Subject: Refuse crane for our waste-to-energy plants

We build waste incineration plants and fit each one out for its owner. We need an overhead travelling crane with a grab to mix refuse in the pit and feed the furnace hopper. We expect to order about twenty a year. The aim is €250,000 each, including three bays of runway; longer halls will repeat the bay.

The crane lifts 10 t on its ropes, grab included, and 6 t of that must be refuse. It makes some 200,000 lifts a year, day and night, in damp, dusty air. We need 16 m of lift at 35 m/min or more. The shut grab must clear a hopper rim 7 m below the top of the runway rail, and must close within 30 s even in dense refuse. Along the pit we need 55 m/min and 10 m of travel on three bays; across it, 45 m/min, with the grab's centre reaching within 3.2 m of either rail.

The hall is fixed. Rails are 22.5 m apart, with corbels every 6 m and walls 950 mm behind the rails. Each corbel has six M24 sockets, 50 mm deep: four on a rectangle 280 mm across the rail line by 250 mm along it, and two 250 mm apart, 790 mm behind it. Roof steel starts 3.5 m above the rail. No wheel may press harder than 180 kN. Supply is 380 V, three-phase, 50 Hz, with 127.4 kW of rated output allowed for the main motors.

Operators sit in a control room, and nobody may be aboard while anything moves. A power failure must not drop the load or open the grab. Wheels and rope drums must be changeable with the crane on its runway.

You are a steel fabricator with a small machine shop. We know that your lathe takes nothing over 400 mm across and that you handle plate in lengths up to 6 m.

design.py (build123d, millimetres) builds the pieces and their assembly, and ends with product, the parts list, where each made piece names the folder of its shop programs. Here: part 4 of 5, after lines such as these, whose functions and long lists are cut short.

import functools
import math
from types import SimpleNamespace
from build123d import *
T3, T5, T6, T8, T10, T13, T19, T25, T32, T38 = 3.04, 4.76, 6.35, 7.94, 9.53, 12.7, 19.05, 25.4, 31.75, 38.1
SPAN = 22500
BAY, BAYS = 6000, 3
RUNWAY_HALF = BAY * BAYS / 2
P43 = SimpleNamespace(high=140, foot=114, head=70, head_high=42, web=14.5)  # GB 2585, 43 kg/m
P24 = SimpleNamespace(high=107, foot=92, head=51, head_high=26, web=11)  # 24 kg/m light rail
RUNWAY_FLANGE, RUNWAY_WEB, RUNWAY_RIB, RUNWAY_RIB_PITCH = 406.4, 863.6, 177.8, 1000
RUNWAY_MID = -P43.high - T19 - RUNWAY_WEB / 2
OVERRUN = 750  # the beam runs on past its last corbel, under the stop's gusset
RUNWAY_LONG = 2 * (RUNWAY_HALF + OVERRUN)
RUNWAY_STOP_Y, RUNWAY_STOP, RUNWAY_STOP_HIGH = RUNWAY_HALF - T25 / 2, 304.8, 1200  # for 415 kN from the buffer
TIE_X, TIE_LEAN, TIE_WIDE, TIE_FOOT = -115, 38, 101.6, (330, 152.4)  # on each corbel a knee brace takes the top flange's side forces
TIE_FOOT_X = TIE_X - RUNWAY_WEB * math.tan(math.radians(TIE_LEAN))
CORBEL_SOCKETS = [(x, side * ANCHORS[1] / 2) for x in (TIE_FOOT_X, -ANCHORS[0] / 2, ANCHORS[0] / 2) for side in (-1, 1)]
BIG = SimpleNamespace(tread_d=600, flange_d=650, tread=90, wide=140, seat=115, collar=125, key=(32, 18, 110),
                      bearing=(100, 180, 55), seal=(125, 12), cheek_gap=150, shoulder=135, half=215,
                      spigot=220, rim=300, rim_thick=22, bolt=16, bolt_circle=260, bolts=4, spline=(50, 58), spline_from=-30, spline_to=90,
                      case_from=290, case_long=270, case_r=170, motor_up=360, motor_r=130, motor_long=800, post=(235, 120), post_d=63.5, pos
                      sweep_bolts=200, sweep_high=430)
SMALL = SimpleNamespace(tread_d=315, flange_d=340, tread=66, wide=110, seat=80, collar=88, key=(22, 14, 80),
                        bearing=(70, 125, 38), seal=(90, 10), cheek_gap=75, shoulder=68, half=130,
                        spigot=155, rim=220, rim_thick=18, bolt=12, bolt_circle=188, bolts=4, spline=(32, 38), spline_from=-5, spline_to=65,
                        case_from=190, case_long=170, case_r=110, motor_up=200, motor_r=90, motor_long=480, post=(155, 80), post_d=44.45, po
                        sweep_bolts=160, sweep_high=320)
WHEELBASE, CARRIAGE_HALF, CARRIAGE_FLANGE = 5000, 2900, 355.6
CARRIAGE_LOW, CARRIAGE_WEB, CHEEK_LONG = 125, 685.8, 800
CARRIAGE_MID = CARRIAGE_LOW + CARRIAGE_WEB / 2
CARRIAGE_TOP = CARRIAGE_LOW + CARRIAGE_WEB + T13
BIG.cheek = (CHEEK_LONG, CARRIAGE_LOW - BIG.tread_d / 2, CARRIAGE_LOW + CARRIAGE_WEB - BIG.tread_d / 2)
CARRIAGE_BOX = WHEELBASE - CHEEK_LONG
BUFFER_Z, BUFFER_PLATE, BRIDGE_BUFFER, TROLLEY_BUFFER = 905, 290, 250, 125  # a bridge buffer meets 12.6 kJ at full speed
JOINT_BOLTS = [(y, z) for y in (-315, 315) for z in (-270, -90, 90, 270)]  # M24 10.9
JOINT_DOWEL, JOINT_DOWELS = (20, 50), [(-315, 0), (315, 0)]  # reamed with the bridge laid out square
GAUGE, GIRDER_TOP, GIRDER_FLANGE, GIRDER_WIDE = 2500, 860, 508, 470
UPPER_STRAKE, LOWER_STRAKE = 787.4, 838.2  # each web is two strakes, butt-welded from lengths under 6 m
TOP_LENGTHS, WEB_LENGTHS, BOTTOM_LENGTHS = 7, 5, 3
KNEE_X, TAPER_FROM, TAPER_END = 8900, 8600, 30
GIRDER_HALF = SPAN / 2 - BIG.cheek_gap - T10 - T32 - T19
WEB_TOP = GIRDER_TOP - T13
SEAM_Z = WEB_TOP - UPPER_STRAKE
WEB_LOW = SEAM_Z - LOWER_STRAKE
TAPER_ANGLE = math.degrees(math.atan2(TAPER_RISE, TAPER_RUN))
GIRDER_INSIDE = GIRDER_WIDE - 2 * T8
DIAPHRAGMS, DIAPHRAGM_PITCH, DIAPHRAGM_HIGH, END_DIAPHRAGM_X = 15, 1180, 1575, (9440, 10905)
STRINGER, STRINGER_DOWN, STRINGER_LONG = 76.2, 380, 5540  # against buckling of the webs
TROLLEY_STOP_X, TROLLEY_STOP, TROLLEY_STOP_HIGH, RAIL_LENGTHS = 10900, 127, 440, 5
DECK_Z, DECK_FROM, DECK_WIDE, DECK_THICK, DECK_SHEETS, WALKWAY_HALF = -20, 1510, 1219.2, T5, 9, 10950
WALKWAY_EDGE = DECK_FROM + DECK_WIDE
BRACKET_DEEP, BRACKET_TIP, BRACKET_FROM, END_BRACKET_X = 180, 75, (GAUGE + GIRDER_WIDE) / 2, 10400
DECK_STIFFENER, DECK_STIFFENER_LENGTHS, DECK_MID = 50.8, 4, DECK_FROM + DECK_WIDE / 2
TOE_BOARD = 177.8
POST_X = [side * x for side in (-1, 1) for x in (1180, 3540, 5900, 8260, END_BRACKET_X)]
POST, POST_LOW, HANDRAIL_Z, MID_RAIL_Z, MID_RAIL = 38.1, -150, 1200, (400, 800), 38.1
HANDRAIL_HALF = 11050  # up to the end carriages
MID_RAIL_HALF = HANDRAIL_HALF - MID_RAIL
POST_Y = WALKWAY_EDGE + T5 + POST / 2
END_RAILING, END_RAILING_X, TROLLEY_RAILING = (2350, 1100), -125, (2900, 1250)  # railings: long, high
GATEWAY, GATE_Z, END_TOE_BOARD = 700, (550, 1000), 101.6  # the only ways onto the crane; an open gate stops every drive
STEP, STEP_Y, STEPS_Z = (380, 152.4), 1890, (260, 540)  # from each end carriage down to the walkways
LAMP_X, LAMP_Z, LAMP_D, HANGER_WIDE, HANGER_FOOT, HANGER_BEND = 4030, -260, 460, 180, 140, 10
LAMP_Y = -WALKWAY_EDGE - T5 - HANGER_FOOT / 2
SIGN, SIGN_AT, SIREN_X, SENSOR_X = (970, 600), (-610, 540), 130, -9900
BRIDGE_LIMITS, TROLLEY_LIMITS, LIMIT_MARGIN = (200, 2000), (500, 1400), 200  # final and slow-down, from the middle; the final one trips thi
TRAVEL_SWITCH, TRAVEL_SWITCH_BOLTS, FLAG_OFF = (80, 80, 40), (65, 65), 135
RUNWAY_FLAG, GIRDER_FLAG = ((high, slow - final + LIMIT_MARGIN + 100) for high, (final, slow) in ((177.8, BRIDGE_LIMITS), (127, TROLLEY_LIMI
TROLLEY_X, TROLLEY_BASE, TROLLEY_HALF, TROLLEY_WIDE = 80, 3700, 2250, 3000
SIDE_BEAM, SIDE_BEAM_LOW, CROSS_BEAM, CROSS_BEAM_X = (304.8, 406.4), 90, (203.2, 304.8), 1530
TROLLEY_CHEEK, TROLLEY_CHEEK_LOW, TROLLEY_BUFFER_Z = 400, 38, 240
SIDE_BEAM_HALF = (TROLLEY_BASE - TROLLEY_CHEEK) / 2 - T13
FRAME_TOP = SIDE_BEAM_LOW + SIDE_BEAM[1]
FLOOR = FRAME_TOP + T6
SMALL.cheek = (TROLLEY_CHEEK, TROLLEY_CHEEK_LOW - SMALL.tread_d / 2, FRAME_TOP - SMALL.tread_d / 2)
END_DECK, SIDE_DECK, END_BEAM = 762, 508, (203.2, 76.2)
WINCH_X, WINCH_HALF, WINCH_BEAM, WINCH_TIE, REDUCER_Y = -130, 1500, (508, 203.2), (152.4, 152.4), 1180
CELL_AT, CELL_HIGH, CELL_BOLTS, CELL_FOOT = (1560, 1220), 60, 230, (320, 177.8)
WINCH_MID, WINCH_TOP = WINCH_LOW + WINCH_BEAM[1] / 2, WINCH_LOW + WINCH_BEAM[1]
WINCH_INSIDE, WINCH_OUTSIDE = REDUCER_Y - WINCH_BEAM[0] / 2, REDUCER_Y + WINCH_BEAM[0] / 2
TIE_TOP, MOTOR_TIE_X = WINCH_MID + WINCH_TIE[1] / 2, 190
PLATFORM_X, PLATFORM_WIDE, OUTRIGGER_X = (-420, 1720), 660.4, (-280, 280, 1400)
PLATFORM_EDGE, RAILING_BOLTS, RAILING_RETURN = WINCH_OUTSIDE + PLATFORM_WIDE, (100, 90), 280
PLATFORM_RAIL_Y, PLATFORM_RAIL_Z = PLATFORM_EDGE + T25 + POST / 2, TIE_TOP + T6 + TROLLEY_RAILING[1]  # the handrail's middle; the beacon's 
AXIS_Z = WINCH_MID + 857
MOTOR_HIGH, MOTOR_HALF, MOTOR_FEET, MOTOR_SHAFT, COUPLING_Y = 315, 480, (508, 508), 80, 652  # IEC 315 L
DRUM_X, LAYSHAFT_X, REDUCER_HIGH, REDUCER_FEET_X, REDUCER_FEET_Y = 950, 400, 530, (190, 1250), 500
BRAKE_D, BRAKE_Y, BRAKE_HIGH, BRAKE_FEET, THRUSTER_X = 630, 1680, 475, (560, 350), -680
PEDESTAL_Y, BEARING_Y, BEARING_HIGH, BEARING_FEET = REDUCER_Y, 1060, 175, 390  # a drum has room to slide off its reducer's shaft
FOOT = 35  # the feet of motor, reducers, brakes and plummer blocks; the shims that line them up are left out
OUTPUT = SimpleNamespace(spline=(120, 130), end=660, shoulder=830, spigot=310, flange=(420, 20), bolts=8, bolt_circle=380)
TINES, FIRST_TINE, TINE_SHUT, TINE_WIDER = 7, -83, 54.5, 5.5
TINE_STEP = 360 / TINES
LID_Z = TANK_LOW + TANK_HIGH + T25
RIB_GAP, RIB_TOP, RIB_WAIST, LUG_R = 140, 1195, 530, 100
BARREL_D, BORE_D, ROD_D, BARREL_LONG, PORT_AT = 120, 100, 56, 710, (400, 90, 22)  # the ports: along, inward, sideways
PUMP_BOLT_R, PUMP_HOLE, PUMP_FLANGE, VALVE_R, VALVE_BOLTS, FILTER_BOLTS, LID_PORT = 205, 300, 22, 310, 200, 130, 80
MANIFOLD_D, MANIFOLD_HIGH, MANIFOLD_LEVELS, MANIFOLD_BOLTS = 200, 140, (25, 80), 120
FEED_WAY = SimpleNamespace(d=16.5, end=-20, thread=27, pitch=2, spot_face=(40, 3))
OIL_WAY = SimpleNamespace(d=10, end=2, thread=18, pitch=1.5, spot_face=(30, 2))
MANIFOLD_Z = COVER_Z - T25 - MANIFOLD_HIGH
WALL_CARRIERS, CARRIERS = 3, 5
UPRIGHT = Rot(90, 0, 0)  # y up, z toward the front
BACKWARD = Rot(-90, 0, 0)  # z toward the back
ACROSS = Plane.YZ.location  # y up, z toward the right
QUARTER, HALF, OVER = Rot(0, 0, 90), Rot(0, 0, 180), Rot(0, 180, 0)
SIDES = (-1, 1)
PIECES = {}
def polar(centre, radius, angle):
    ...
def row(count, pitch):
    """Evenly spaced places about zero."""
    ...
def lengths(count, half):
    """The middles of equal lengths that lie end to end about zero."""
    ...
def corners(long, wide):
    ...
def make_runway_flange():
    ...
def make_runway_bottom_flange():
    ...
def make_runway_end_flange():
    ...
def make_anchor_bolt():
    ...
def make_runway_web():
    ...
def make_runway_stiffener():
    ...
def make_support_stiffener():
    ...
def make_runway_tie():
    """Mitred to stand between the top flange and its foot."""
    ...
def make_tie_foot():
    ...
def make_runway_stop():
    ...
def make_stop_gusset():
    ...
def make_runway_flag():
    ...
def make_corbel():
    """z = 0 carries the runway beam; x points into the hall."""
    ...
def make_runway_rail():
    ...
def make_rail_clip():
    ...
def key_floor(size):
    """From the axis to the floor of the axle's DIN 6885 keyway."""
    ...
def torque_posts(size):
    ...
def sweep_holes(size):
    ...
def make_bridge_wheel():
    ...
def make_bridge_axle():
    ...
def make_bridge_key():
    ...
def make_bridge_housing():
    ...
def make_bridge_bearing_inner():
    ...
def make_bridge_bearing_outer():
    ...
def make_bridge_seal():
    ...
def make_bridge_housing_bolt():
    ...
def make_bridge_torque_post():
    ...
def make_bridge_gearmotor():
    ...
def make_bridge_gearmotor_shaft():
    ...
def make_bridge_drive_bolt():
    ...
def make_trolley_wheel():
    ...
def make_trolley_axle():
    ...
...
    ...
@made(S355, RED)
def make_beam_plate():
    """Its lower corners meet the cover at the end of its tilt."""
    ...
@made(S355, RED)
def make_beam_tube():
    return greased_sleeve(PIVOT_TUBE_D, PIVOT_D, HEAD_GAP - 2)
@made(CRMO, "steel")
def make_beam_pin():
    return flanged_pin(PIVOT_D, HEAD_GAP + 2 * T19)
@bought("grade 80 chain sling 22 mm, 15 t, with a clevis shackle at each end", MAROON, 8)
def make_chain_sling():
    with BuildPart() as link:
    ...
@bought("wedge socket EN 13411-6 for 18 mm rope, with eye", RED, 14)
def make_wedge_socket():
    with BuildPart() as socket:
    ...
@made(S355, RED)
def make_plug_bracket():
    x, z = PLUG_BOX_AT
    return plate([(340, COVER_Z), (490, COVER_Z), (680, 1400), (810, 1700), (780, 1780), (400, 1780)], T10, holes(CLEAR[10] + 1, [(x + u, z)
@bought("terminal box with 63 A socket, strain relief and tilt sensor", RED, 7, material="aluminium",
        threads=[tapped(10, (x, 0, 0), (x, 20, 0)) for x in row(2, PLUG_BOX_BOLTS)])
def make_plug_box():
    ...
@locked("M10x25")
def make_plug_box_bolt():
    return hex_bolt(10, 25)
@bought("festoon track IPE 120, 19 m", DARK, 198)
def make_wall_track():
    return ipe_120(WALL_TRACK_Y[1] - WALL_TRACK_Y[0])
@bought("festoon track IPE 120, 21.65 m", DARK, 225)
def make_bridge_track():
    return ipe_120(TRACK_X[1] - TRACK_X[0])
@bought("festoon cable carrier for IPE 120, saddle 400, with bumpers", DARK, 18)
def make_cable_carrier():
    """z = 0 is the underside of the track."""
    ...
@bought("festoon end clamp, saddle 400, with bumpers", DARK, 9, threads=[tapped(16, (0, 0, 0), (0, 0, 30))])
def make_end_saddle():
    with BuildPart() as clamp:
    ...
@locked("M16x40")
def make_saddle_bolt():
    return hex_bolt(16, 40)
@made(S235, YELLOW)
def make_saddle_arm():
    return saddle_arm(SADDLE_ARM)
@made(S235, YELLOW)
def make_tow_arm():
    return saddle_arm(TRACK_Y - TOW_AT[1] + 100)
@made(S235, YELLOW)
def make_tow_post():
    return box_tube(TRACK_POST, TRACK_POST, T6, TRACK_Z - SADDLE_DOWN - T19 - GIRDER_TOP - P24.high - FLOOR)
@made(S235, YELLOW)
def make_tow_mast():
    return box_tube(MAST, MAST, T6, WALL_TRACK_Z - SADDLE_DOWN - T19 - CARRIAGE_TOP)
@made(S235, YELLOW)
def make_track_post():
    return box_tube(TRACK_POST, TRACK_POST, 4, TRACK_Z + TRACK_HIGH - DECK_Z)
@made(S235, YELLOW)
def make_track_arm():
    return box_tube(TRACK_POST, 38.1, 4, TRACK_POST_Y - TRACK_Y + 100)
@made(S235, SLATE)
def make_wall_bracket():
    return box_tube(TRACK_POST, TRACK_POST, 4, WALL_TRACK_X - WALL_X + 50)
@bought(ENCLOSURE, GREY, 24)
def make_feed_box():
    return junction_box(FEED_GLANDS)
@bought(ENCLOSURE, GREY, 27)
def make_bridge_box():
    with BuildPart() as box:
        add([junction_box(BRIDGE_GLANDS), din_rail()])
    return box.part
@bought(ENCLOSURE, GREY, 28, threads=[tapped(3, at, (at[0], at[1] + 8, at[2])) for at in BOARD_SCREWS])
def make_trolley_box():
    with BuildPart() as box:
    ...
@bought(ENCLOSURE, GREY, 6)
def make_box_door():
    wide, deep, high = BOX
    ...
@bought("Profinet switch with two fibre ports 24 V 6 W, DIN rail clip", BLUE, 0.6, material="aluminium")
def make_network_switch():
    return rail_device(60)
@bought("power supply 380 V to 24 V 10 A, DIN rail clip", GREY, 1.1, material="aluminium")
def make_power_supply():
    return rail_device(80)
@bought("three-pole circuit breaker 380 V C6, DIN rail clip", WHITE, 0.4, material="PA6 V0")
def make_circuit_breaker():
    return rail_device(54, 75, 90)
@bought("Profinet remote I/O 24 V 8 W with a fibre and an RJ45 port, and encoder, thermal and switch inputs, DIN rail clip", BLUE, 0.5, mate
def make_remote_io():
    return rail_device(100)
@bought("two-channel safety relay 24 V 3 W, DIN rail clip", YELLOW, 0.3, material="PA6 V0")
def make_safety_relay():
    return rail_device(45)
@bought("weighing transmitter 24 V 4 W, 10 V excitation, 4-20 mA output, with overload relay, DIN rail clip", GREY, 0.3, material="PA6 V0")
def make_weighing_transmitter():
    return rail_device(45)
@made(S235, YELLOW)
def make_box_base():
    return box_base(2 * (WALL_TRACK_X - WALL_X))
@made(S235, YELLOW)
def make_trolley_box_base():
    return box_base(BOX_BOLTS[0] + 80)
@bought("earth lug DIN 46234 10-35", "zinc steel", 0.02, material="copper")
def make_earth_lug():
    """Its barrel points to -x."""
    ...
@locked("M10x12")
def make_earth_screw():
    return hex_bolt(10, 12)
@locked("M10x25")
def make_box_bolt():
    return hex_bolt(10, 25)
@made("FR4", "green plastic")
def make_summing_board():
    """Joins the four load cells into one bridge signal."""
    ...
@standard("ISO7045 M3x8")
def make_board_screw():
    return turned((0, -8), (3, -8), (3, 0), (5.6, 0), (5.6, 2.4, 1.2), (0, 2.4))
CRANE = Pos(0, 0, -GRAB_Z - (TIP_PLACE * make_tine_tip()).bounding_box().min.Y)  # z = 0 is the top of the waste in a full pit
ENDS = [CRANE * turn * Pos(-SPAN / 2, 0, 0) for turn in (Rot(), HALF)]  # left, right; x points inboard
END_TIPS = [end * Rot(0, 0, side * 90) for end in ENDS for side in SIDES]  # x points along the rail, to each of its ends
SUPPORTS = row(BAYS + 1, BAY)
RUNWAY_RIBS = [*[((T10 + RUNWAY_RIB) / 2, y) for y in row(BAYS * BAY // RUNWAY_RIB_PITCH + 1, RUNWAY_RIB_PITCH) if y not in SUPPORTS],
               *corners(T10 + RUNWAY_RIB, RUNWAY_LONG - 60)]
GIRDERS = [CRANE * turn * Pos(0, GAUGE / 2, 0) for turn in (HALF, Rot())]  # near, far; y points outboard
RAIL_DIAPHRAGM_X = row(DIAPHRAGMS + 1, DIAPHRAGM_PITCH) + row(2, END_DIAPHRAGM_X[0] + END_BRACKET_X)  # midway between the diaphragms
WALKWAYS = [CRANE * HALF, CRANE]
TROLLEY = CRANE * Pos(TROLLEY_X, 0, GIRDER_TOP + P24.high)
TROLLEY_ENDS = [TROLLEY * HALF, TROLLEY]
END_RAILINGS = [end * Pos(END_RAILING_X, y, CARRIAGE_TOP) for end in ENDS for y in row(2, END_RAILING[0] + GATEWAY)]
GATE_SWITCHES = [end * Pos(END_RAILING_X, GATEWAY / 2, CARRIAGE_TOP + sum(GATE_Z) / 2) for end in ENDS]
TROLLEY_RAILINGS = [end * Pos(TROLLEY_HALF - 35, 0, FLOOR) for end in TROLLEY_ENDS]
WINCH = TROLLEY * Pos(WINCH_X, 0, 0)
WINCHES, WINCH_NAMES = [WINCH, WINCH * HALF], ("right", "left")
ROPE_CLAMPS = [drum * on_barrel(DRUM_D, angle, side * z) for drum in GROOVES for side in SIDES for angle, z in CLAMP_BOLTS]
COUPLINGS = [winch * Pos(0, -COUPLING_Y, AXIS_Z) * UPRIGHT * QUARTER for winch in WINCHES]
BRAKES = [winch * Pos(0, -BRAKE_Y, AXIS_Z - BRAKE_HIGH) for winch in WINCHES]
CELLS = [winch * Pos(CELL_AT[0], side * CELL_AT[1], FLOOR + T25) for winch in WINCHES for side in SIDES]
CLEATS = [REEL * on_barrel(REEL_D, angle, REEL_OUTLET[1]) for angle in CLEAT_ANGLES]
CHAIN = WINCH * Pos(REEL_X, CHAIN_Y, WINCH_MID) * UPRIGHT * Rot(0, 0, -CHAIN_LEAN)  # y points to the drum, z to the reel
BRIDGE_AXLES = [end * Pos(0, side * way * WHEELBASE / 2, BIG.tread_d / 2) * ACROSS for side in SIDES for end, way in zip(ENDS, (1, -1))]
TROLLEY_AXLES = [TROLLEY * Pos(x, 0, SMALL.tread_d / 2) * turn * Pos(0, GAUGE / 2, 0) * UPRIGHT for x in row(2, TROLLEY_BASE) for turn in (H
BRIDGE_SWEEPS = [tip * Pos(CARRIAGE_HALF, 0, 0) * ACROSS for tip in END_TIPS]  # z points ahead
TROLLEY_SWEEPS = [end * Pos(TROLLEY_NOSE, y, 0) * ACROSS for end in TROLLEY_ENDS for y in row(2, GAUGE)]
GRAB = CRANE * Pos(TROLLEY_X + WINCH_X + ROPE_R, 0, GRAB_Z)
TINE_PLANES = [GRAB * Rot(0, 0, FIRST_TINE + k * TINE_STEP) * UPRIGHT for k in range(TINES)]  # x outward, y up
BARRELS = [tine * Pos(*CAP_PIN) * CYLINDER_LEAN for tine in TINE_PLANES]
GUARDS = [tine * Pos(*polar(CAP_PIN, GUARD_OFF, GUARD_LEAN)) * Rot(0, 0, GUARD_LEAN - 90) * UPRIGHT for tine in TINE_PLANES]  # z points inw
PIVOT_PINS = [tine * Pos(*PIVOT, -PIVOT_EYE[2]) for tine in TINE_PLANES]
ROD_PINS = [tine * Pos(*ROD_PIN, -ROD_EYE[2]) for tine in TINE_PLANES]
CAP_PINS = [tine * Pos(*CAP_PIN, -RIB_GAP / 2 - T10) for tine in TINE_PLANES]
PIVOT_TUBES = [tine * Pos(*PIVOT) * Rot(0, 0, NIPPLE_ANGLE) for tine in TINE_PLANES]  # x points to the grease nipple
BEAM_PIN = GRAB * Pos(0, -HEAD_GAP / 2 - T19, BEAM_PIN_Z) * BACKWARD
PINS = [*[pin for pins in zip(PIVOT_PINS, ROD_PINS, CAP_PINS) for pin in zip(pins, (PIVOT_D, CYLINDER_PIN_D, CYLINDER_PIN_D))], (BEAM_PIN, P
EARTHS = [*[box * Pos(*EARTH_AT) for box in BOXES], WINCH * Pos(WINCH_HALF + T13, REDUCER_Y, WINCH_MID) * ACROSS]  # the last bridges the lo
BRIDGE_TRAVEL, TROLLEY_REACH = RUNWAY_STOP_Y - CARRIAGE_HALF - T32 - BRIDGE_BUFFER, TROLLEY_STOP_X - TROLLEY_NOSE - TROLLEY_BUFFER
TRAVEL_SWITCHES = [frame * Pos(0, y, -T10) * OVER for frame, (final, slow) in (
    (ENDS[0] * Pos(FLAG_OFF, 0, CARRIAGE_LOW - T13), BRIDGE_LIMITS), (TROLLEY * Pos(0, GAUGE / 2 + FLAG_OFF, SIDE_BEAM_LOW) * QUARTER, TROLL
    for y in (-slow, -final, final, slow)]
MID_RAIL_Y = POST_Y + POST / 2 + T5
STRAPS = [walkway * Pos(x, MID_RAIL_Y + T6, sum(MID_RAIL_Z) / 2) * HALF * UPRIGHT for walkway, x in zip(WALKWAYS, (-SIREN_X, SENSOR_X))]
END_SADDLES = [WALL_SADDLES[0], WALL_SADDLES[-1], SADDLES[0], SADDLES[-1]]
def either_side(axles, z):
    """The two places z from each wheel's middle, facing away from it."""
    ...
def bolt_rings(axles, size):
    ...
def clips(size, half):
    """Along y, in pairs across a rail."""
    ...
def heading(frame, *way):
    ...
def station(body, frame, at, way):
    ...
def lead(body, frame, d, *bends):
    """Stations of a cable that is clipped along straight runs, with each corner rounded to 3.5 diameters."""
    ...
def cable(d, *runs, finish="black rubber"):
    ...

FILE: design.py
def hoses():
    lid, x = GRAB * Pos(0, 0, LID_Z) * Rot(0, 0, VALVE_ANGLE), VALVE_PORTS_X
    filter_port = polar(polar((0, 0), VALVE_R, -TINE_STEP), 47.5, 37)
    out = [cable(26, lead("grab", lid, 26, (*PUMP_PORT, PUMP_FLANGE + 12), (*PUMP_PORT, 150), (x, PUMP_PORT[1], 150), (x, 75, 150))),
           cable(26, lead("grab", lid, 26, (x, -75, 60), (x, -170, 60), (*filter_port, 60)))]
    for level, side in zip(MANIFOLD_LEVELS, SIDES):
        z = MANIFOLD_Z + level

        def port(angle, way):
            sunk = (FEED_WAY if way < 0 else OIL_WAY).spot_face[1]
            return station("grab", GRAB, (*polar((0, 0), MANIFOLD_D / 2 - sunk, angle), z), (*polar((0, 0), way, angle), 0))

        valve_port = polar(polar((0, 0), VALVE_R - 30, VALVE_ANGLE), side * 40, VALVE_ANGLE + 90)
        out.append(cable(26, lead("grab", GRAB, 26, (*valve_port, LID_Z + 190), (*valve_port, z - 190)), [port(FEED_PORT_ANGLE, -1)]))
        for n, (angle, tine, barrel) in enumerate(zip(GAP_ANGLES, TINE_PLANES, BARRELS), 1):
            out.append(cable(18, [port(angle, 1), station("grab", GRAB, (*polar((0, 0), 370 + side * 15, angle), z - 260), DOWN),
                                  station("grab", tine, (RIB_WAIST + 10, 655 - side * 12, -112), (0.85, -0.3, 0.4)),
                                  station(f"barrel {n}", barrel, (PORT_AT[0], -PORT_AT[1], side * PORT_AT[2]), BACK)]))
    return out


# ---------------------------------------------------------------- lists of copies, joins and steps

@functools.cache
def copies(piece):
    return {f"{piece}-{k}": copy for k, copy in enumerate((c for c in assembly.children if c.label == piece), 1)}


def every(*pieces, share=(0, 1)):
    """The names of these pieces' copies; share (k, n) takes the k-th of n equal lots of each."""
    names = []
    for piece in pieces:
        lot = len(copies(piece)) // share[1]
        names += list(copies(piece))[share[0] * lot:(share[0] + 1) * lot] if piece in PIECES else [piece]
    return names


def shape_of(name):
    return copies(name.rpartition("-")[0])[name]


@functools.cache
def extent(name):
    box = shape_of(name).bounding_box(optimal=False)
    return list(zip(box.min, box.max))


def near(a, b):
    return all(low < other_high + 0.5 and other_low < high + 0.5 for (low, high), (other_low, other_high) in zip(extent(a), extent(b)))


def meet(a, b):
    """Near over a face, and not along an edge only."""
    return near(a, b) and sum(min(high, other_high) - max(low, other_low) > 2 for (low, high), (other_low, other_high) in zip(extent(a), extent(b))) > 1


def joined(kind, piece, *others, lots=1):
    """Joins each copy of a piece to the copies of the others that it meets, lot by lot."""
    return [[a, b, kind] for k in range(lots) for a in every(piece, share=(k, lots)) for b in every(*others, share=(k, lots))
            if (a < b or b not in copies(piece)) and meet(a, b)]


def put(names, way, travel=100, **more):
    """Steps that bring these copies from one way; neighbours come one after another."""
    steps = []
    for name in names:
        step = next((s for s in steps if not any(near(name, other) for other in s["put"])), None)
        if step:
            step["put"].append(name)
        else:
            steps.append({"put": [name], "from": list(way), "travel": travel, **more})
    return steps


def lay(way, *pieces, share=(0, 1), travel=100):
    """One kind of piece after another, all from one way."""
    return [step for piece in pieces for step in put(every(piece, share=share), way, travel)]


def unit(names, way, travel):
    return [{"put": names, "from": list(way), "travel": travel}]


def group(name, steps, way, travel):
    return [{"group": name, "steps": steps}, {"put": [f"@{name}"], "from": list(way), "travel": travel}]


UP, DOWN, FRONT, BACK, LEFT, RIGHT = (0, 0, 1), (0, 0, -1), (0, -1, 0), (0, 1, 0), (-1, 0, 0), (1, 0, 0)


def build_runway():
    steps = lay(UP, "Corbel")
    for k in range(2):
        beam = lay(UP, "Runway bottom flange", "Runway end flange", "Runway web", "Runway stiffener", "Support stiffener", "Runway flange", share=(k, 2))
        beam += lay(UP, "Runway stop", "Stop gusset", "Runway rail", share=(k, 2))
        beam += put(every("Rail clip")[k * RUNWAY_CLIPS // 2:][:RUNWAY_CLIPS // 2], UP) + (lay(UP, "Runway flag") if k == 0 else [])
        steps += group(f"runway beam {k + 1}", beam, UP, 300)
    steps += lay(UP, "Tie foot")
    for k, end in enumerate(ENDS):
        for side in SIDES:
            bolts = [name for name, (x, _) in zip(every("Anchor bolt", share=(k, 2)), CORBEL_SOCKETS * len(SUPPORTS)) if side * x > 0]
            steps += [{"put": bolts, "path": [Vector(UP) * 70, Vector(heading(end, side, 0, 0)) * 1000]}]
    return steps + lay(BACK, "Runway tie", share=(0, 2), travel=50) + lay(FRONT, "Runway tie", share=(1, 2), travel=50)  # welded in once the rails are lined up


def build_wheel_set(kind, size, axles, k, ahead):
    """The wheel set rolls in between its cheeks from their end; housings with their bearings are pushed on from both sides."""
    inboard, lot = heading(axles[k], 0, 0, 1), (k, 4)
    steps = lay(UP, f"{kind} axle", share=lot) + lay(heading(axles[k], 1, 0, 0), f"{kind} key", share=lot)
    steps += lay([-v for v in inboard], f"{kind} wheel", share=lot, travel=size.half + size.wide)
    steps = group(f"{kind} wheel set {k + 1}", steps, ahead, size.flange_d + 100)
    for side, way in enumerate((inboard, [-v for v in inboard])):
        lot = (2 * k + side, 8)
        cartridge = lay(UP, f"{kind} housing", share=lot) + unit(every(f"{kind} bearing outer", f"{kind} bearing inner", share=lot), [-v for v in way], 80)
        steps += group(f"{kind} cartridge {lot[0] + 1}", cartridge, way, 100) + lay(way, f"{kind} seal", share=lot, travel=50)
        steps += [{"put": every(f"{kind} housing bolt", share=lot), "path": [Vector(way) * 70, Vector(DOWN) * size.rim]}]
    return steps


def fit_gearmotors(kind, axles, *onward):
    """Each is plugged into its axle; onward gives the rest of its way out."""
    steps = []
    for k in range(2):
        way = Vector(heading(axles[k], 0, 0, 1))
        steps += [{"put": every(f"{kind} gearmotor", f"{kind} gearmotor shaft", share=(k, 2)), "path": [way * 260, *onward]},
                  {"put": every(f"{kind} drive bolt", share=(k, 2)), "path": [way * 100, *onward]}]
    return steps


def fit_travel_switches(k):
    return lay(DOWN, "Travel switch pad", "Travel switch", "Travel switch bolt", share=(k, 2))


def fit_earth(k, way=UP):
    return lay(way, "Earth lug", "Earth screw", share=(k, len(EARTHS)))


def build_girder(k):
    lot, out = (k, 2), heading(GIRDERS[k], 0, 1, 0)
    steps = lay(DOWN, "Girder top flange", "Girder diaphragm", "Girder short diaphragm", "Bracket diaphragm", "Rail diaphragm", share=lot)
    for side, way in enumerate(([-v for v in out], out)):
        steps += lay(way, "Girder stringer", share=(2 * k + side, 4))
    for side, way in enumerate(([-v for v in out], out)):
        steps += lay(way, "Girder upper web", "Girder lower web", "Girder web taper", share=(2 * k + side, 4))
    steps += lay(DOWN, "Girder bottom flange", "Girder sloped flange", "Girder end plate", share=lot)
    steps += lay(UP, "Trolley stop", "Trolley rail", share=lot) + put(every("Rail clip")[RUNWAY_CLIPS + k * GIRDER_CLIPS:][:GIRDER_CLIPS], UP)
    steps += lay(out, "Walkway bracket", share=lot) + lay(UP, "Deck stiffener", share=lot)
    steps += lay(out, "Walkway deck", "Toe board", "Handrail post", "Mid rail", "Railing end", "Siren strap", share=lot) + lay(UP, "Handrail", share=lot)
    if k == 0:
        return steps + lay(out, "Lamp hanger", "Rating plate")
    return steps + lay(UP, "Girder flag", "Box base-2", "Track post", "Track arm") + lay(RIGHT, "Saddle arm-3") + lay(DOWN, "Bridge track")


def build_carriage(k):
    lot, inboard = (k, 2), heading(ENDS[k], 1, 0, 0)
    steps = lay(DOWN, "Carriage top flange", "Carriage diaphragm", "Carriage web", "Carriage cheek", "Carriage bottom flange", share=lot)
    steps += lay(inboard, "Joint pad", "Carriage step", "Bridge torque post", share=lot) + lay(UP, "Buffer plate", "Buffer gusset", "End post", "End handrail", share=lot)
    steps += lay(inboard, "End mid rail", "End toe board", "Access gate", "Gate switch", share=lot)
    steps += lay(UP, "Tow mast", "Saddle arm-2") + fit_travel_switches(0) if k == 0 else []
    steps += build_wheel_set("Bridge", BIG, BRIDGE_AXLES, k, FRONT) + build_wheel_set("Bridge", BIG, BRIDGE_AXLES, k + 2, BACK)
    for n in (2 * k, 2 * k + 1):
        steps += lay(heading(END_TIPS[n], 1, 0, 0), "Rail sweep", "Sweep bolt", "Bridge buffer", share=(n, 4))
    return steps


def build_bridge():
    steps = group("near girder", build_girder(0), UP, 100) + group("far girder", build_girder(1), UP, 100)
    for k, (way, inboard) in enumerate(((LEFT, RIGHT), (RIGHT, LEFT))):
        steps += group(f"end carriage {k + 1}", build_carriage(k), way, 400) + lay(inboard, "Joint dowel", "Joint bolt", share=(k, 2), travel=60)
    steps += fit_gearmotors("Bridge", BRIDGE_AXLES, Vector(BACK) * 45, Vector(UP) * 1500) + lay(DOWN, "Lamp") + put(every("Fitting bolt")[:2], UP)
    steps += lay(FRONT, "Siren") + lay(BACK, "Fitting bolt-3", "Distance sensor") + lay(FRONT, "Fitting bolt-4")
    steps += lay(UP, "Bridge box") + lay(UP, "Box bolt", share=(1, 3)) + fit_earth(1)
    return steps + lay(BACK, "Network switch", "Circuit breaker", "Power supply", "Remote io-1", "Safety relay-1", "Box door-2", travel=300)


def build_winch_frame():
    steps = lay(UP, "Winch beam", "Winch beam cap", "Winch tie", "Outrigger", "Railing pad", "Platform") + lay(DOWN, "Winch foot") + lay(UP, "Flange unit pad", "Slip ring arm")
    return steps + lay(UP, "Motor stand", "Reducer stand", "Brake stand", "Pedestal", "Motor pad", "Reducer pad", "Brake base", "Pedestal pad", "Device post",
                       "Chain guard back", "Chain guard post")


def build_cable_reel():
    steps = lay(UP, "Cable drum") + lay(BACK, "Cable guide", travel=350) + lay(UP, "Cable disc") + lay(FRONT, "Cable shaft", travel=1200)
    for k, cleat in enumerate(CLEATS):
        steps += lay(heading(cleat, 0, 0, 1), "Cable cleat", "Cleat bolt", share=(k, 2))
    steps += unit(every("Slip ring", "Slip ring rotor"), BACK, 450) + lay(BACK, "Sprocket flange", "Cable sprocket") + lay(BACK, "Sprocket bolt", share=(1, 2))
    for k, way in enumerate((FRONT, BACK)):
        steps += unit(every("Flange unit", "Flange unit bearing", share=(k, 2)), way, 100)
    return steps + lay(RIGHT, "Set screw-1", "Set screw-3", travel=300) + lay(LEFT, "Set screw-2", travel=300)


def build_drum(k):
    lot, out, back = (k, 2), heading(WINCHES[k], 0, -1, 0), heading(WINCHES[k], 0, 1, 0)
    steps = lay(UP, "Right hand rope drum", "Left hand rope drum", "Drum disc", "Coupling disc", share=lot) + lay(back, "Drum stub", share=lot) + lay(out, "Drum coupling", "Drum coupling bolt", share=lot, travel=150)
    steps += lay(back, "Drum sprocket", travel=400) + lay(back, "Sprocket bolt", share=lot) if k == 0 else []
    steps += [{"put": every("Right hand rope end", "Left hand rope end", share=lot), "in_place": "wound"}]
    for n in range(k * len(ROPE_CLAMPS) // 2, (k + 1) * len(ROPE_CLAMPS) // 2):
        steps += lay(heading(ROPE_CLAMPS[n], 0, 0, 1), "Rope clamp", "Clamp bolt", share=(n, len(ROPE_CLAMPS)))
    return steps + unit(every("Plummer block", "Plummer bearing", share=lot), back, 220) + lay(back, "Drum circlip", share=lot)


def fit_winch(k):
    """The reducer is lowered onto its pads; the drum is set down beside its place, and slid onto the reducer's shaft."""
    lot, out, back = (k, 2), heading(WINCHES[k], 0, -1, 0), heading(WINCHES[k], 0, 1, 0)
    reducer = unit(every("Reducer case", "Reducer input", "Reducer layshaft", "Reducer output", share=lot), UP, 300)
    reducer += lay(back, "Reducer coupling", share=lot, travel=200) + lay(out, "Brake drum", share=lot, travel=200)
    steps = group(f"reducer {k + 1}", reducer, UP, 1200)
    steps += [{"put": every("Coupling bolt", share=(2 * k + n, 4)), "path": [Vector(out) * 100, Vector(heading(COUPLINGS[k], 0, -side, 0)) * 200, Vector(UP) * 800]}
              for n, side in enumerate(SIDES)]
    steps += lay(UP, "Reducer bolt", share=lot, travel=65) + [{"group": f"drum {k + 1}", "steps": build_drum(k)}]
    steps += [{"put": [f"@drum {k + 1}"], "path": [Vector(back) * (OUTPUT.shoulder - OUTPUT.end + 5), Vector(UP) * 1200]}]
    steps += lay(UP, "Plummer bolt", share=lot, travel=65) + lay(back, "Bellows coupling", share=lot) + unit(every("Limit switch", "Limit switch shaft", share=lot), back, 60)
    steps += lay(UP, "Switch bolt", share=lot, travel=65) + lay(heading(WINCHES[k], 1, 0, 0), "Cross pin", share=lot)
    steps += unit(every("Brake", "Thruster", share=lot), out, 400) + lay(UP, "Brake bolt", share=lot)
    return steps + group(f"hood {k + 1}", lay(UP, "Hood flange", "Coupling hood", share=lot), UP, 400) + lay(out, "Hood bolt", share=lot, travel=30)


def fit_railing(k):
    """Bolted on after the winch, so that it can come off again for a drum or a brake."""
    lot, out, back = (k, 2), heading(WINCHES[k], 0, -1, 0), heading(WINCHES[k], 0, 1, 0)
    railing = lay(UP, "Railing foot", "Platform post", "Platform handrail", share=lot) + lay(out, "Platform mid rail", share=lot)
    railing += lay(back, "Railing return", share=lot) + lay(heading(WINCHES[k], -1, 0, 0), "Platform gate", share=lot)
    return group(f"railing {k + 1}", railing, out, 100) + lay(out, "Railing bolt", share=lot)


def build_trolley():
    steps = lay(UP, "Trolley side beam", "Trolley cross beam", "Side beam cap", "Trolley cheek", "Trolley end beam", "Trolley torque post")
    steps += lay(UP, "Trolley side deck", "Trolley end deck", "Cell pad", "Trolley box base", "Trolley post", "Trolley handrail", "Tow post", "Tow arm") + lay(RIGHT, "Trolley mid rail")
    for k in range(4):
        steps += build_wheel_set("Trolley", SMALL, TROLLEY_AXLES, k, (LEFT, RIGHT)[k // 2])
    for k, way in enumerate((LEFT, RIGHT)):
        steps += lay(way, "Trolley buffer plate", "Buffer plate bolt", "Trolley buffer", share=(k, 2))
    steps += fit_gearmotors("Trolley", TROLLEY_AXLES) + fit_travel_switches(1)
    steps += lay(UP, "Load cell", "Cell bolt") + group("winch frame", build_winch_frame(), UP, 300) + lay(UP, "Foot bolt")
    steps += group("cable reel", build_cable_reel(), DOWN, 900) + lay(BACK, "Flange unit bolt", share=(0, 2), travel=45)
    steps += [{"put": every("Flange unit bolt", share=(1, 2)), "path": [Vector(FRONT) * 105, Vector(DOWN) * 900]}]  # through the sprocket's large holes
    motor = unit(every("Hoist motor", "Hoist rotor"), UP, 300) + lay(FRONT, "Motor coupling-1", travel=200) + lay(BACK, "Motor coupling-2", travel=200)
    steps += lay(BACK, "Slip ring bolt", travel=30) + group("hoist motor", motor, UP, 300)
    for k, side in enumerate(SIDES):
        steps += [{"put": every("Motor bolt", share=(k, 2)), "path": [[0, 0, 62], [side * 130, 0, 0]]}]
    steps += fit_winch(0) + fit_winch(1) + [{"put": every("Roller chain"), "in_place": "opened"}] + lay(LEFT, "Chain tensioner") + lay(BACK, "Chain guard bolt-5")
    steps += lay(heading(CHAIN, 0, 1, 0), "Chain guard", travel=1400) + put(every("Chain guard bolt")[:4], FRONT, 30) + lay(UP, "Beacon", "Camera", "Trolley box")
    steps += lay(UP, "Box bolt", share=(2, 3)) + fit_earth(2) + fit_earth(3, RIGHT) + fit_railing(0) + fit_railing(1)
    return steps + lay(FRONT, "Weighing transmitter", "Remote io-2", "Safety relay-2", "Summing board", "Board screw", "Box door-3", travel=300)


def bolts_of(*pins):
    """The bolts of the pins at these places."""
    return [name for k, (at, _) in enumerate(PINS) if any(at is pin for pin in pins) for name in every("Pin bolt", share=(k, len(PINS)))]


def fit_tine(k):
    plane, lot = TINE_PLANES[k], (k, TINES)
    out, left, right = heading(plane, 1, 0, 0), heading(plane, 0, 0, 1), heading(plane, 0, 0, -1)
    tine = lay(UP, "Tine back", share=lot) + lay(heading(plane, -1, -1, 0), "Cheek tail", "Tine cheek", share=lot)
    for side, way in enumerate((left, right)):
        tine += lay(way, "Pivot eye", "Rod eye", share=(2 * k + side, 2 * TINES))
    tine += lay(DOWN, "Root plate", share=lot) + lay(heading(plane, -1, -1, 0), "Nose plate", "Left shell", "Right shell", "Tine tip", share=lot) + lay(DOWN, "Tine belly", share=lot)
    steps = unit(every("Cylinder barrel", "Cylinder rod", share=lot), out, 500) + group(f"tine {k + 1}", tine, out, 600)
    return steps + lay(right, "Pivot pin", "Cap pin", "Rod pin", share=lot, travel=260) + put(bolts_of(PIVOT_PINS[k], CAP_PINS[k], ROD_PINS[k]), right, 30)


def build_grab():
    steps = lay(UP, "Tank floor", "Tank shell", "Tank lid", "Body rib", "Guard pad", "Guard tab", "Top ring")
    for piece in ("Pivot tube", "Pivot bush"):
        for k, plane in enumerate(TINE_PLANES):
            steps += lay(heading(plane, 0, 0, 1), piece, share=(k, TINES), travel=190)
    for n, tube in enumerate(PIVOT_TUBES, 1):
        steps += lay(heading(tube, 1, 0, 0), f"Grease nipple-{n}")
    steps += lay(DOWN, "Drain plug") + lay(UP, "Pump seal", "Port seal", "Valve block", "Oil filter", "Lid bolt", travel=1300)
    steps += unit(every("Pump set", "Pump rotor"), UP, 1300) + lay(UP, "Pump bolt", travel=1300)
    for k in range(TINES):
        steps += fit_tine(k)
    for k, guard in enumerate(GUARDS):
        steps += lay(heading(guard, 0, 0, -1), "Cylinder guard", "Guard bolt", share=(k, TINES), travel=300)
    beam = lay(UP, "Beam tube") + lay(FRONT, "Beam plate-1") + lay(BACK, "Beam plate-2") + lay(UP, f"Grease nipple-{TINES + 1}")
    head = lay(UP, "Grab cover", "Head lug", "Plug bracket") + lay(DOWN, "Manifold") + lay(UP, "Manifold bolt") + lay(BACK, "Plug box") + lay(FRONT, "Plug box bolt")
    head += group("suspension beam", beam, UP, 450) + lay(FRONT, "Beam pin", travel=400) + put(bolts_of(BEAM_PIN), FRONT, 30)
    steps += group("grab head", head, UP, 200) + lay(UP, "Cover bolt", travel=60)
    return steps + [{"put": every(piece), "in_place": "opened"} for piece in ("Chain sling", "Wedge socket")]  # the shackles' pins are drawn and put back


def hang_festoons():
    steps = lay(UP, "Wall bracket") + lay(DOWN, "Wall track")
    for name in every("Cable carrier")[:WALL_CARRIERS]:
        steps += put([name], BACK, 2 * RUNWAY_HALF)
    for name in every("Cable carrier")[WALL_CARRIERS:]:
        steps += put([name], RIGHT, SPAN)
    for name, at in zip(every("End saddle"), END_SADDLES):
        steps += put([name], heading(at, 0, -1, 0), 300)
    return steps + lay(DOWN, "Saddle bolt", travel=50)


RUNWAY_CLIPS, GIRDER_CLIPS = 2 * len(clips(P43, RUNWAY_STOP_Y)), len(clips(P24, TROLLEY_STOP_X))

if __name__ == "__main__":
    assembly = Compound(children=[
        *[end * Pos(0, y, -P43.high - T19 / 2) * QUARTER * make_runway_flange() for end in ENDS for y in row(4, RUNWAY_LONG / 4)],  # Runway flange
        *[end * Pos(0, y, RUNWAY_MID - (RUNWAY_WEB + T19) / 2) * QUARTER * make_runway_bottom_flange() for end in ENDS for y in row(BAYS, BAY)],  # Runway bottom flange
        *[tip * Pos(RUNWAY_HALF + OVERRUN / 2, 0, RUNWAY_MID - (RUNWAY_WEB + T19) / 2) * make_runway_end_flange() for tip in END_TIPS],  # Runway end flange
        *[end * Pos(0, y, RUNWAY_MID - RUNWAY_WEB / 2) * Pos(*at) * make_anchor_bolt()
          for end in ENDS for y in SUPPORTS for at in CORBEL_SOCKETS],  # Anchor bolt
        *[end * Pos(0, y, RUNWAY_MID - RUNWAY_WEB / 2 - T19) * make_corbel() for end in ENDS for y in SUPPORTS],  # Corbel
        *[end * Pos(0, y, RUNWAY_MID) * ACROSS * make_runway_web() for end in ENDS for y in row(5, RUNWAY_LONG / 5)],  # Runway web
        *[end * Pos(*at, RUNWAY_MID) * UPRIGHT * QUARTER * make_runway_stiffener() for end in ENDS for at in RUNWAY_RIBS],  # Runway stiffener
        *[end * Pos(x, y, RUNWAY_MID) * UPRIGHT * QUARTER * make_support_stiffener() for end in ENDS for y in SUPPORTS for x in row(2, T10 + RUNWAY_RIB)],  # Support stiffener
        *[end * Pos((TIE_X + TIE_FOOT_X) / 2, y + T19, RUNWAY_MID) * UPRIGHT * Rot(0, 0, 90 - TIE_LEAN) * make_runway_tie() for end in ENDS for y in SUPPORTS],  # Runway tie
        *[end * Pos(TIE_FOOT_X, y, RUNWAY_MID - (RUNWAY_WEB + T19) / 2) * QUARTER * make_tie_foot() for end in ENDS for y in SUPPORTS],  # Tie foot
        *[tip * Pos(BRIDGE_TRAVEL + BRIDGE_LIMITS[0] - LIMIT_MARGIN, side * -FLAG_OFF, RUNWAY_FLAG[0] / 2 - P43.high) * ACROSS * make_runway_flag() for tip, side in zip(END_TIPS, SIDES)],  # Runway flag
        *[end * Pos(0, y, RUNWAY_STOP_HIGH / 2 - P43.high) * UPRIGHT * QUARTER * make_runway_stop() for end in ENDS for y in row(2, 2 * RUNWAY_HALF)],  # Runway stop
        *[tip * Pos(RUNWAY_HALF + T25 / 2, 0, -P43.high) * UPRIGHT * make_stop_gusset() for tip in END_TIPS],  # Stop gusset
        *[end * Pos(0, 0, -P43.high) * UPRIGHT * make_runway_rail() for end in ENDS],  # Runway rail
        *[end * Pos(0, 0, -P43.high) * clip * make_rail_clip() for end in ENDS for clip in clips(P43, RUNWAY_STOP_Y)],  # Rail clip

        *[end * Pos(0, 0, CARRIAGE_TOP - T13 / 2) * QUARTER * make_carriage_top_flange() for end in ENDS],  # Carriage top flange
        *[end * Pos(0, 0, CARRIAGE_LOW - T13 / 2) * QUARTER * make_carriage_bottom_flange() for end in ENDS],  # Carriage bottom flange
        *[end * Pos(x, 0, CARRIAGE_MID) * ACROSS * make_carriage_web() for end in ENDS for x in row(2, 2 * BIG.cheek_gap + T10)],  # Carriage web
        *[end * Pos(0, y, CARRIAGE_MID) * UPRIGHT * make_carriage_diaphragm() for end in ENDS for y in row(2, GAUGE) + row(2, CARRIAGE_BOX - 100)],  # Carriage diaphragm
        *[tip * Pos(WHEELBASE / 2, y, BIG.tread_d / 2) * UPRIGHT * make_carriage_cheek() for tip in END_TIPS for y in row(2, 2 * BIG.cheek_gap + T19)],  # Carriage cheek
        *[end * Pos(BIG.cheek_gap + T10 + T32 / 2, y, CARRIAGE_MID) * ACROSS * make_joint_pad() for end in ENDS for y in row(2, GAUGE)],  # Joint pad
        *[end * Pos(SPAN / 2 - GIRDER_HALF, y, CARRIAGE_MID) * ACROSS * Pos(*at) * make_joint_bolt() for end in ENDS for y in row(2, GAUGE) for at in JOINT_BOLTS],  # Joint bolt
        *[end * Pos(BIG.cheek_gap + T10 + 0.8, y, CARRIAGE_MID) * ACROSS * Pos(*at) * make_joint_dowel() for end in ENDS for y in row(2, GAUGE) for at in JOINT_DOWELS],  # Joint dowel
        *[at * Pos(0, 0, T10 / 2) * make_rail_sweep() for at in BRIDGE_SWEEPS],  # Rail sweep
        *[at * Pos(*bolt, T10) * make_sweep_bolt() for at in BRIDGE_SWEEPS for bolt in sweep_holes(BIG)],  # Sweep bolt
        *[at * Pos(0, BUFFER_Z, T32 / 2) * QUARTER * make_buffer_plate() for at in BRIDGE_SWEEPS],  # Buffer plate
        *[tip * Pos(CARRIAGE_HALF, y, CARRIAGE_TOP) * UPRIGHT * make_buffer_gusset() for tip in END_TIPS for y in row(2, 2 * BIG.cheek_gap + T19)],  # Buffer gusset
        *[at * Pos(0, BUFFER_Z, T32) * make_bridge_buffer() for at in BRIDGE_SWEEPS],  # Bridge buffer
        *[at * Pos(0, y, 0) * make_end_post() for at in END_RAILINGS for y in row(2, END_RAILING[0])],  # End post
        *[at * Pos(0, (END_RAILING[0] + POST) / 2, END_RAILING[1]) * UPRIGHT * make_end_handrail() for at in END_RAILINGS],  # End handrail
        *[at * Pos(0, 0, END_RAILING[1] / 2) * ACROSS * make_end_mid_rail() for at in END_RAILINGS],  # End mid rail
        *[at * Pos(0, 0, END_TOE_BOARD / 2) * ACROSS * make_end_toe_board() for at in END_RAILINGS],  # End toe board
        *[end * Pos(END_RAILING_X, -GATEWAY / 2, CARRIAGE_TOP) * make_access_gate() for end in ENDS],  # Access gate
        *[at * make_gate_switch() for at in GATE_SWITCHES],  # Gate switch
        *[end * Pos(BIG.cheek_gap + T10 + STEP[1] / 2, y, z) * QUARTER * make_carriage_step() for end in ENDS for y in row(2, 2 * STEP_Y) for z in STEPS_Z],  # Carriage step

        *[at * make_bridge_wheel() for at in BRIDGE_AXLES],  # Bridge wheel
        *[at * make_bridge_axle() for at in BRIDGE_AXLES],  # Bridge axle
        *[at * Pos(key_floor(BIG), 0, 0) * make_bridge_key() for at in BRIDGE_AXLES],  # Bridge key
        *[at * make_bridge_housing() for at in either_side(BRIDGE_AXLES, BIG.cheek_gap + T19)],  # Bridge housing
        *[at * make_bridge_bearing_inner() for at in either_side(BRIDGE_AXLES, BIG.shoulder)],  # Bridge bearing inner
        *[at * make_bridge_bearing_outer() for at in either_side(BRIDGE_AXLES, BIG.shoulder)],  # Bridge bearing outer
        *[at * make_bridge_seal() for at in either_side(BRIDGE_AXLES, BIG.half - BIG.seal[1])],  # Bridge seal
        *[at * make_bridge_housing_bolt() for at in bolt_rings(BRIDGE_AXLES, BIG)],  # Bridge housing bolt
        *[at * Pos(*post, BIG.cheek_gap + T19) * make_bridge_torque_post() for at in BRIDGE_AXLES[:2] for post in torque_posts(BIG)],  # Bridge torque post
        *[at * Pos(0, 0, BIG.case_from) * make_bridge_gearmotor() for at in BRIDGE_AXLES[:2]],  # Bridge gearmotor
        *[at * Pos(0, 0, BIG.case_from) * make_bridge_gearmotor_shaft() for at in BRIDGE_AXLES[:2]],  # Bridge gearmotor shaft
        *[at * Pos(*post, BIG.case_from + BIG.ear) * make_bridge_drive_bolt() for at in BRIDGE_AXLES[:2] for post in torque_posts(BIG)],  # Bridge drive bolt

        *[girder * Pos(x, 0, GIRDER_TOP - T13 / 2) * make_girder_top_flange() for girder in GIRDERS for x in lengths(TOP_LENGTHS, GIRDER_HALF)],  # Girder top flange
        *[girder * Pos(x, 0, WEB_LOW - T13 / 2) * make_girder_bottom_flange() for girder in GIRDERS for x in lengths(BOTTOM_LENGTHS, KNEE_X)],  # Girder bottom flange
        *[girder * turn * Pos(KNEE_X, 0, WEB_LOW) * Rot(0, -TAPER_ANGLE, 0) * make_girder_sloped_flange() for girder in GIRDERS for turn in (Rot(), HALF)],  # Girder sloped flange
        *[girder * Pos(x, y, SEAM_Z + UPPER_STRAKE / 2) * UPRIGHT * make_girder_upper_web()
          for girder in GIRDERS for y in row(2, GIRDER_WIDE - T8) for x in lengths(WEB_LENGTHS, GIRDER_HALF)],  # Girder upper web
        *[girder * Pos(x, y, SEAM_Z - LOWER_STRAKE / 2) * UPRIGHT * make_girder_lower_web()
          for girder in GIRDERS for y in row(2, GIRDER_WIDE - T8) for x in lengths(WEB_LENGTHS, TAPER_FROM)],  # Girder lower web
        *[girder * Pos(0, y, SEAM_Z) * turn * Pos(KNEE_X, 0, 0) * UPRIGHT * make_girder_web_taper()
          for girder in GIRDERS for y in row(2, GIRDER_WIDE - T8) for turn in (Rot(), HALF)],  # Girder web taper
        *[girder * Pos(x, 0, WEB_TOP) * ACROSS * make_girder_diaphragm() for girder in GIRDERS for x in row(DIAPHRAGMS, DIAPHRAGM_PITCH)],  # Girder diaphragm
        *[girder * Pos(side * x, 0, WEB_TOP) * ACROSS * make_girder_short_diaphragm() for girder in GIRDERS for side in SIDES for x in END_DIAPHRAGM_X],  # Girder short diaphragm
        *[girder * Pos(side * END_BRACKET_X, 0, WEB_TOP) * ACROSS * make_bracket_diaphragm() for girder in GIRDERS for side in SIDES],  # Bracket diaphragm
        *[girder * Pos(x, 0, WEB_TOP) * ACROSS * make_rail_diaphragm() for girder in GIRDERS for x in RAIL_DIAPHRAGM_X],  # Rail diaphragm
        *[girder * Pos(x, y, WEB_TOP - STRINGER_DOWN) * make_girder_stringer()
          for girder in GIRDERS for y in row(2, GIRDER_INSIDE - STRINGER) for x in row(3, STRINGER_LONG)],  # Girder stringer
        *[girder * Pos(x, 0, CARRIAGE_MID) * ACROSS * make_girder_end_plate() for girder in GIRDERS for x in row(2, 2 * GIRDER_HALF + T19)],  # Girder end plate
        *[girder * Pos(x, 0, GIRDER_TOP) * ACROSS * make_trolley_rail() for girder in GIRDERS for x in row(RAIL_LENGTHS, 2 * TROLLEY_STOP_X / RAIL_LENGTHS)],  # Trolley rail
        *[girder * Pos(0, 0, GIRDER_TOP) * QUARTER * clip * make_rail_clip() for girder in GIRDERS for clip in clips(P24, TROLLEY_STOP_X)],  # Rail clip
        *[girder * Pos(x, 0, GIRDER_TOP) * make_trolley_stop() for girder in GIRDERS for x in row(2, 2 * TROLLEY_STOP_X + TROLLEY_STOP)],  # Trolley stop
        *[GIRDERS[1] * Pos(x - GIRDER_FLAG[1] / 2, FLAG_OFF, GIRDER_TOP + GIRDER_FLAG[0] / 2) * ACROSS * make_girder_flag()
          for x in row(2, 2 * (TROLLEY_REACH + TROLLEY_LIMITS[0] - LIMIT_MARGIN) + GIRDER_FLAG[1])],  # Girder flag
        *[at * Pos(0, 0, -T10 / 2) * make_travel_switch_pad() for at in TRAVEL_SWITCHES],  # Travel switch pad
        *[at * make_travel_switch() for at in TRAVEL_SWITCHES],  # Travel switch
        *[at * Pos(*bolt, TRAVEL_SWITCH[2]) * make_travel_switch_bolt() for at in TRAVEL_SWITCHES for bolt in corners(*TRAVEL_SWITCH_BOLTS)],  # Travel switch bolt

        *[girder * Pos(x, GIRDER_WIDE / 2, DECK_Z - DECK_THICK) * ACROSS * make_walkway_bracket() for girder in GIRDERS for x in POST_X],  # Walkway bracket
        *[walkway * Pos(x, DECK_MID, DECK_Z - DECK_THICK - DECK_STIFFENER / 2) * UPRIGHT * make_deck_stiffener()
          for walkway in WALKWAYS for x in lengths(DECK_STIFFENER_LENGTHS, WALKWAY_HALF)],  # Deck stiffener
        *[walkway * Pos(x, DECK_MID, DECK_Z - DECK_THICK / 2) * make_walkway_deck()
          for walkway in WALKWAYS for x in row(DECK_SHEETS, 2 * WALKWAY_HALF / DECK_SHEETS)],  # Walkway deck
        *[walkway * Pos(x, y + T5 / 2, low + TOE_BOARD / 2) * UPRIGHT * make_toe_board()
          for walkway in WALKWAYS for y, low in ((DECK_FROM, DECK_Z), (WALKWAY_EDGE, DECK_Z - DECK_THICK - BRACKET_TIP)) for x in row(4, WALKWAY_HALF / 2)],  # Toe board
        *[walkway * Pos(x, POST_Y, POST_LOW) * make_handrail_post() for walkway in WALKWAYS for x in POST_X],  # Handrail post
        *[walkway * Pos(x - HANDRAIL_HALF / 4, POST_Y, HANDRAIL_Z) * ACROSS * make_handrail() for walkway in WALKWAYS for x in row(4, HANDRAIL_HALF / 2)],  # Handrail
        *[walkway * Pos(x, MID_RAIL_Y - T5 / 2, z) * UPRIGHT * make_mid_rail() for walkway in WALKWAYS for z in MID_RAIL_Z for x in lengths(4, MID_RAIL_HALF)],  # Mid rail
        *[walkway * Pos(x, MID_RAIL_Y - T5 / 2, (HANDRAIL_Z + MID_RAIL_Z[0]) / 2) * UPRIGHT * QUARTER * make_railing_end()
          for walkway in WALKWAYS for x in row(2, HANDRAIL_HALF + MID_RAIL_HALF)],  # Railing end

        CRANE * Pos(SIGN_AT[0], -MID_RAIL_Y - T3 / 2, SIGN_AT[1]) * UPRIGHT * make_rating_plate(),  # Rating plate-1
        *[CRANE * Pos(side * LAMP_X, -WALKWAY_EDGE - T5, LAMP_Z) * make_lamp_hanger() for side in SIDES],  # Lamp hanger
        *[CRANE * Pos(side * LAMP_X, LAMP_Y, LAMP_Z) * make_lamp() for side in SIDES],  # Lamp
        *[CRANE * Pos(side * LAMP_X, LAMP_Y, LAMP_Z + T6) * make_fitting_bolt() for side in SIDES],  # Fitting bolt
        *[strap * Pos(0, 0, -T6 / 2) * QUARTER * make_siren_strap() for strap in STRAPS],  # Siren strap
        *[strap * Pos(0, 0, -T6) * OVER * make_fitting_bolt() for strap in STRAPS],  # Fitting bolt
        STRAPS[0] * make_siren(),  # Siren-1
        STRAPS[1] * make_distance_sensor(),  # Distance sensor-1

        *[TROLLEY * Pos(-SIDE_BEAM_HALF, y, FRAME_TOP - SIDE_BEAM[1] / 2) * ACROSS * make_trolley_side_beam() for y in row(2, GAUGE)],  # Trolley side beam
        *[TROLLEY * Pos(side * CROSS_BEAM_X, (GAUGE - SIDE_BEAM[0]) / 2, FRAME_TOP - CROSS_BEAM[1] / 2) * UPRIGHT * make_trolley_cross_beam() for side in SIDES],  # Trolley cross beam
        *[end * Pos((TROLLEY_BASE + TROLLEY_CHEEK + END_BEAM[0]) / 2, TROLLEY_WIDE / 2, FRAME_TOP - END_BEAM[1] / 2) * UPRIGHT * make_trolley_end_beam() for end in TROLLEY_ENDS],  # Trolley end beam
        *[TROLLEY * Pos(*at, FRAME_TOP - SIDE_BEAM[1] / 2) * ACROSS * make_side_beam_cap() for at in corners(2 * SIDE_BEAM_HALF + T13, GAUGE)],  # Side beam cap
        *[end * Pos(TROLLEY_BASE / 2, y + aside, SMALL.tread_d / 2) * UPRIGHT * make_trolley_cheek()
          for end in TROLLEY_ENDS for y in row(2, GAUGE) for aside in row(2, 2 * SMALL.cheek_gap + T19)],  # Trolley cheek
        *[at * Pos(0, 0, -T19 / 2) * make_trolley_buffer_plate() for at in TROLLEY_SWEEPS],  # Trolley buffer plate
        *[at * Pos(*bolt) * make_buffer_plate_bolt() for at in TROLLEY_SWEEPS for bolt in sweep_holes(SMALL)],  # Buffer plate bolt
        *[at * Pos(0, TROLLEY_BUFFER_Z) * make_trolley_buffer() for at in TROLLEY_SWEEPS],  # Trolley buffer
        *[end * Pos(TROLLEY_HALF - END_DECK / 2, 0, FLOOR - T6 / 2) * QUARTER * make_trolley_end_deck() for end in TROLLEY_ENDS],  # Trolley end deck
        *[TROLLEY * Pos(0, y, FLOOR - T6 / 2) * make_trolley_side_deck() for y in row(2, TROLLEY_WIDE - SIDE_DECK)],  # Trolley side deck
        *[at * Pos(0, y, 0) * make_trolley_post() for at in TROLLEY_RAILINGS for y in row(2, TROLLEY_RAILING[0])],  # Trolley post
        *[at * Pos(0, (TROLLEY_RAILING[0] + POST) / 2, TROLLEY_RAILING[1]) * UPRIGHT * make_trolley_handrail() for at in TROLLEY_RAILINGS],  # Trolley handrail
        *[at * Pos(0, 0, TROLLEY_RAILING[1] / 2) * ACROSS * make_trolley_mid_rail() for at in TROLLEY_RAILINGS],  # Trolley mid rail

        *[at * make_trolley_wheel() for at in TROLLEY_AXLES],  # Trolley wheel
        *[at * make_trolley_axle() for at in TROLLEY_AXLES],  # Trolley axle
        *[at * Pos(key_floor(SMALL), 0, 0) * make_trolley_key() for at in TROLLEY_AXLES],  # Trolley key
        *[at * make_trolley_housing() for at in either_side(TROLLEY_AXLES, SMALL.cheek_gap + T19)],  # Trolley housing
        *[at * make_trolley_bearing_inner() for at in either_side(TROLLEY_AXLES, SMALL.shoulder)],  # Trolley bearing inner
        *[at * make_trolley_bearing_outer() for at in either_side(TROLLEY_AXLES, SMALL.shoulder)],  # Trolley bearing outer
        *[at * make_trolley_seal() for at in either_side(TROLLEY_AXLES, SMALL.half - SMALL.seal[1])],  # Trolley seal
        *[at * make_trolley_housing_bolt() for at in bolt_rings(TROLLEY_AXLES, SMALL)],  # Trolley housing bolt
        *[at * Pos(*post, SMALL.cheek_gap + T19) * make_trolley_torque_post() for at in TROLLEY_AXLES[:2] for post in torque_posts(SMALL)],  # Trolley torque post
        *[at * Pos(0, 0, SMALL.case_from) * make_trolley_gearmotor() for at in TROLLEY_AXLES[:2]],  # Trolley gearmotor
        *[at * Pos(0, 0, SMALL.case_from) * make_trolley_gearmotor_shaft() for at in TROLLEY_AXLES[:2]],  # Trolley gearmotor shaft
        *[at * Pos(*post, SMALL.case_from + SMALL.ear) * make_trolley_drive_bolt() for at in TROLLEY_AXLES[:2] for post in torque_posts(SMALL)],  # Trolley drive bolt

        *[cell * Pos(0, 0, -T25 / 2) * QUARTER * make_cell_pad() for cell in CELLS],  # Cell pad
        *[cell * QUARTER * make_load_cell() for cell in CELLS],  # Load cell
        *[cell * Pos(0, y, FOOT) * make_cell_bolt() for cell in CELLS for y in row(2, CELL_BOLTS)],  # Cell bolt
        *[cell * Pos(45 - CELL_FOOT[0] / 2, 0, CELL_HIGH + T32 / 2) * make_winch_foot() for cell in CELLS],  # Winch foot
        *[cell * Pos(0, 0, CELL_HIGH + T32) * make_foot_bolt() for cell in CELLS],  # Foot bolt
        *[winch * Pos(-WINCH_HALF, -REDUCER_Y, WINCH_MID) * ACROSS * make_winch_beam() for winch in WINCHES],  # Winch beam
        *[WINCH * Pos(*at, WINCH_MID) * ACROSS * make_winch_beam_cap() for at in corners(2 * WINCH_HALF + T13, 2 * REDUCER_Y)],  # Winch beam cap
        *[winch * Pos(x, WINCH_INSIDE, WINCH_MID) * UPRIGHT * make_winch_tie() for winch in WINCHES for x in (MOTOR_TIE_X, WINCH_HALF - WINCH_TIE[0] / 2)],  # Winch tie
        *[winch * Pos(x, -WINCH_OUTSIDE, WINCH_MID) * UPRIGHT * make_outrigger() for winch in WINCHES for x in OUTRIGGER_X],  # Outrigger
        *[winch * Pos(sum(PLATFORM_X) / 2, -WINCH_OUTSIDE - PLATFORM_WIDE / 2, TIE_TOP + T6 / 2) * make_platform() for winch in WINCHES],  # Platform
        *[winch * Pos(x, T19 / 2 - PLATFORM_EDGE, WINCH_MID) * UPRIGHT * make_railing_pad() for winch in WINCHES for x in OUTRIGGER_X],  # Railing pad
        *[winch * Pos(x, -PLATFORM_EDGE - T25 / 2, WINCH_MID) * UPRIGHT * make_railing_foot() for winch in WINCHES for x in OUTRIGGER_X],  # Railing foot
        *[winch * Pos(x, -PLATFORM_EDGE - T25, WINCH_MID) * UPRIGHT * Pos(*at) * make_railing_bolt()
          for winch in WINCHES for x in OUTRIGGER_X for at in corners(*RAILING_BOLTS)],  # Railing bolt
        *[winch * Pos(x, -PLATFORM_RAIL_Y, WINCH_MID - WINCH_TIE[1] / 2) * make_platform_post() for winch in WINCHES for x in OUTRIGGER_X],  # Platform post
        *[winch * Pos(PLATFORM_X[0], -PLATFORM_RAIL_Y, PLATFORM_RAIL_Z) * ACROSS * make_platform_handrail() for winch in WINCHES],  # Platform handrail
        *[winch * Pos(sum(PLATFORM_X) / 2, -PLATFORM_RAIL_Y - (POST + T5) / 2, PLATFORM_RAIL_Z - TROLLEY_RAILING[1] / 2) * UPRIGHT * make_platform_mid_rail()
          for winch in WINCHES],  # Platform mid rail
        *[winch * Pos(OUTRIGGER_X[0], POST / 2 - PLATFORM_RAIL_Y, z) * BACKWARD * make_railing_return()
          for winch in WINCHES for z in (PLATFORM_RAIL_Z - TROLLEY_RAILING[1] / 2, PLATFORM_RAIL_Z)],  # Railing return
        *[winch * Pos(OUTRIGGER_X[-1], -PLATFORM_RAIL_Y, PLATFORM_RAIL_Z - 315) * make_platform_gate() for winch in WINCHES],  # Platform gate
        WINCH * Pos(0, 0, TIE_TOP) * make_motor_stand(),  # Motor stand-1
        WINCH * Pos(0, 0, AXIS_Z - MOTOR_HIGH - T25 / 2) * make_motor_pad(),  # Motor pad-1
        *[winch * Pos(x, -REDUCER_Y, WINCH_TOP) * make_reducer_stand() for winch in WINCHES for x in REDUCER_FEET_X],  # Reducer stand
        *[winch * Pos(x, -REDUCER_Y, AXIS_Z - REDUCER_HIGH - T25 / 2) * QUARTER * make_reducer_pad() for winch in WINCHES for x in REDUCER_FEET_X],  # Reducer pad
        *[winch * Pos(0, -BRAKE_Y, TIE_TOP + T6) * make_brake_stand() for winch in WINCHES],  # Brake stand
        *[brake * Pos(0, 0, -T25 / 2) * make_brake_base() for brake in BRAKES],  # Brake base
        *[winch * Pos(DRUM_X, PEDESTAL_Y, WINCH_TOP) * make_pedestal() for winch in WINCHES],  # Pedestal
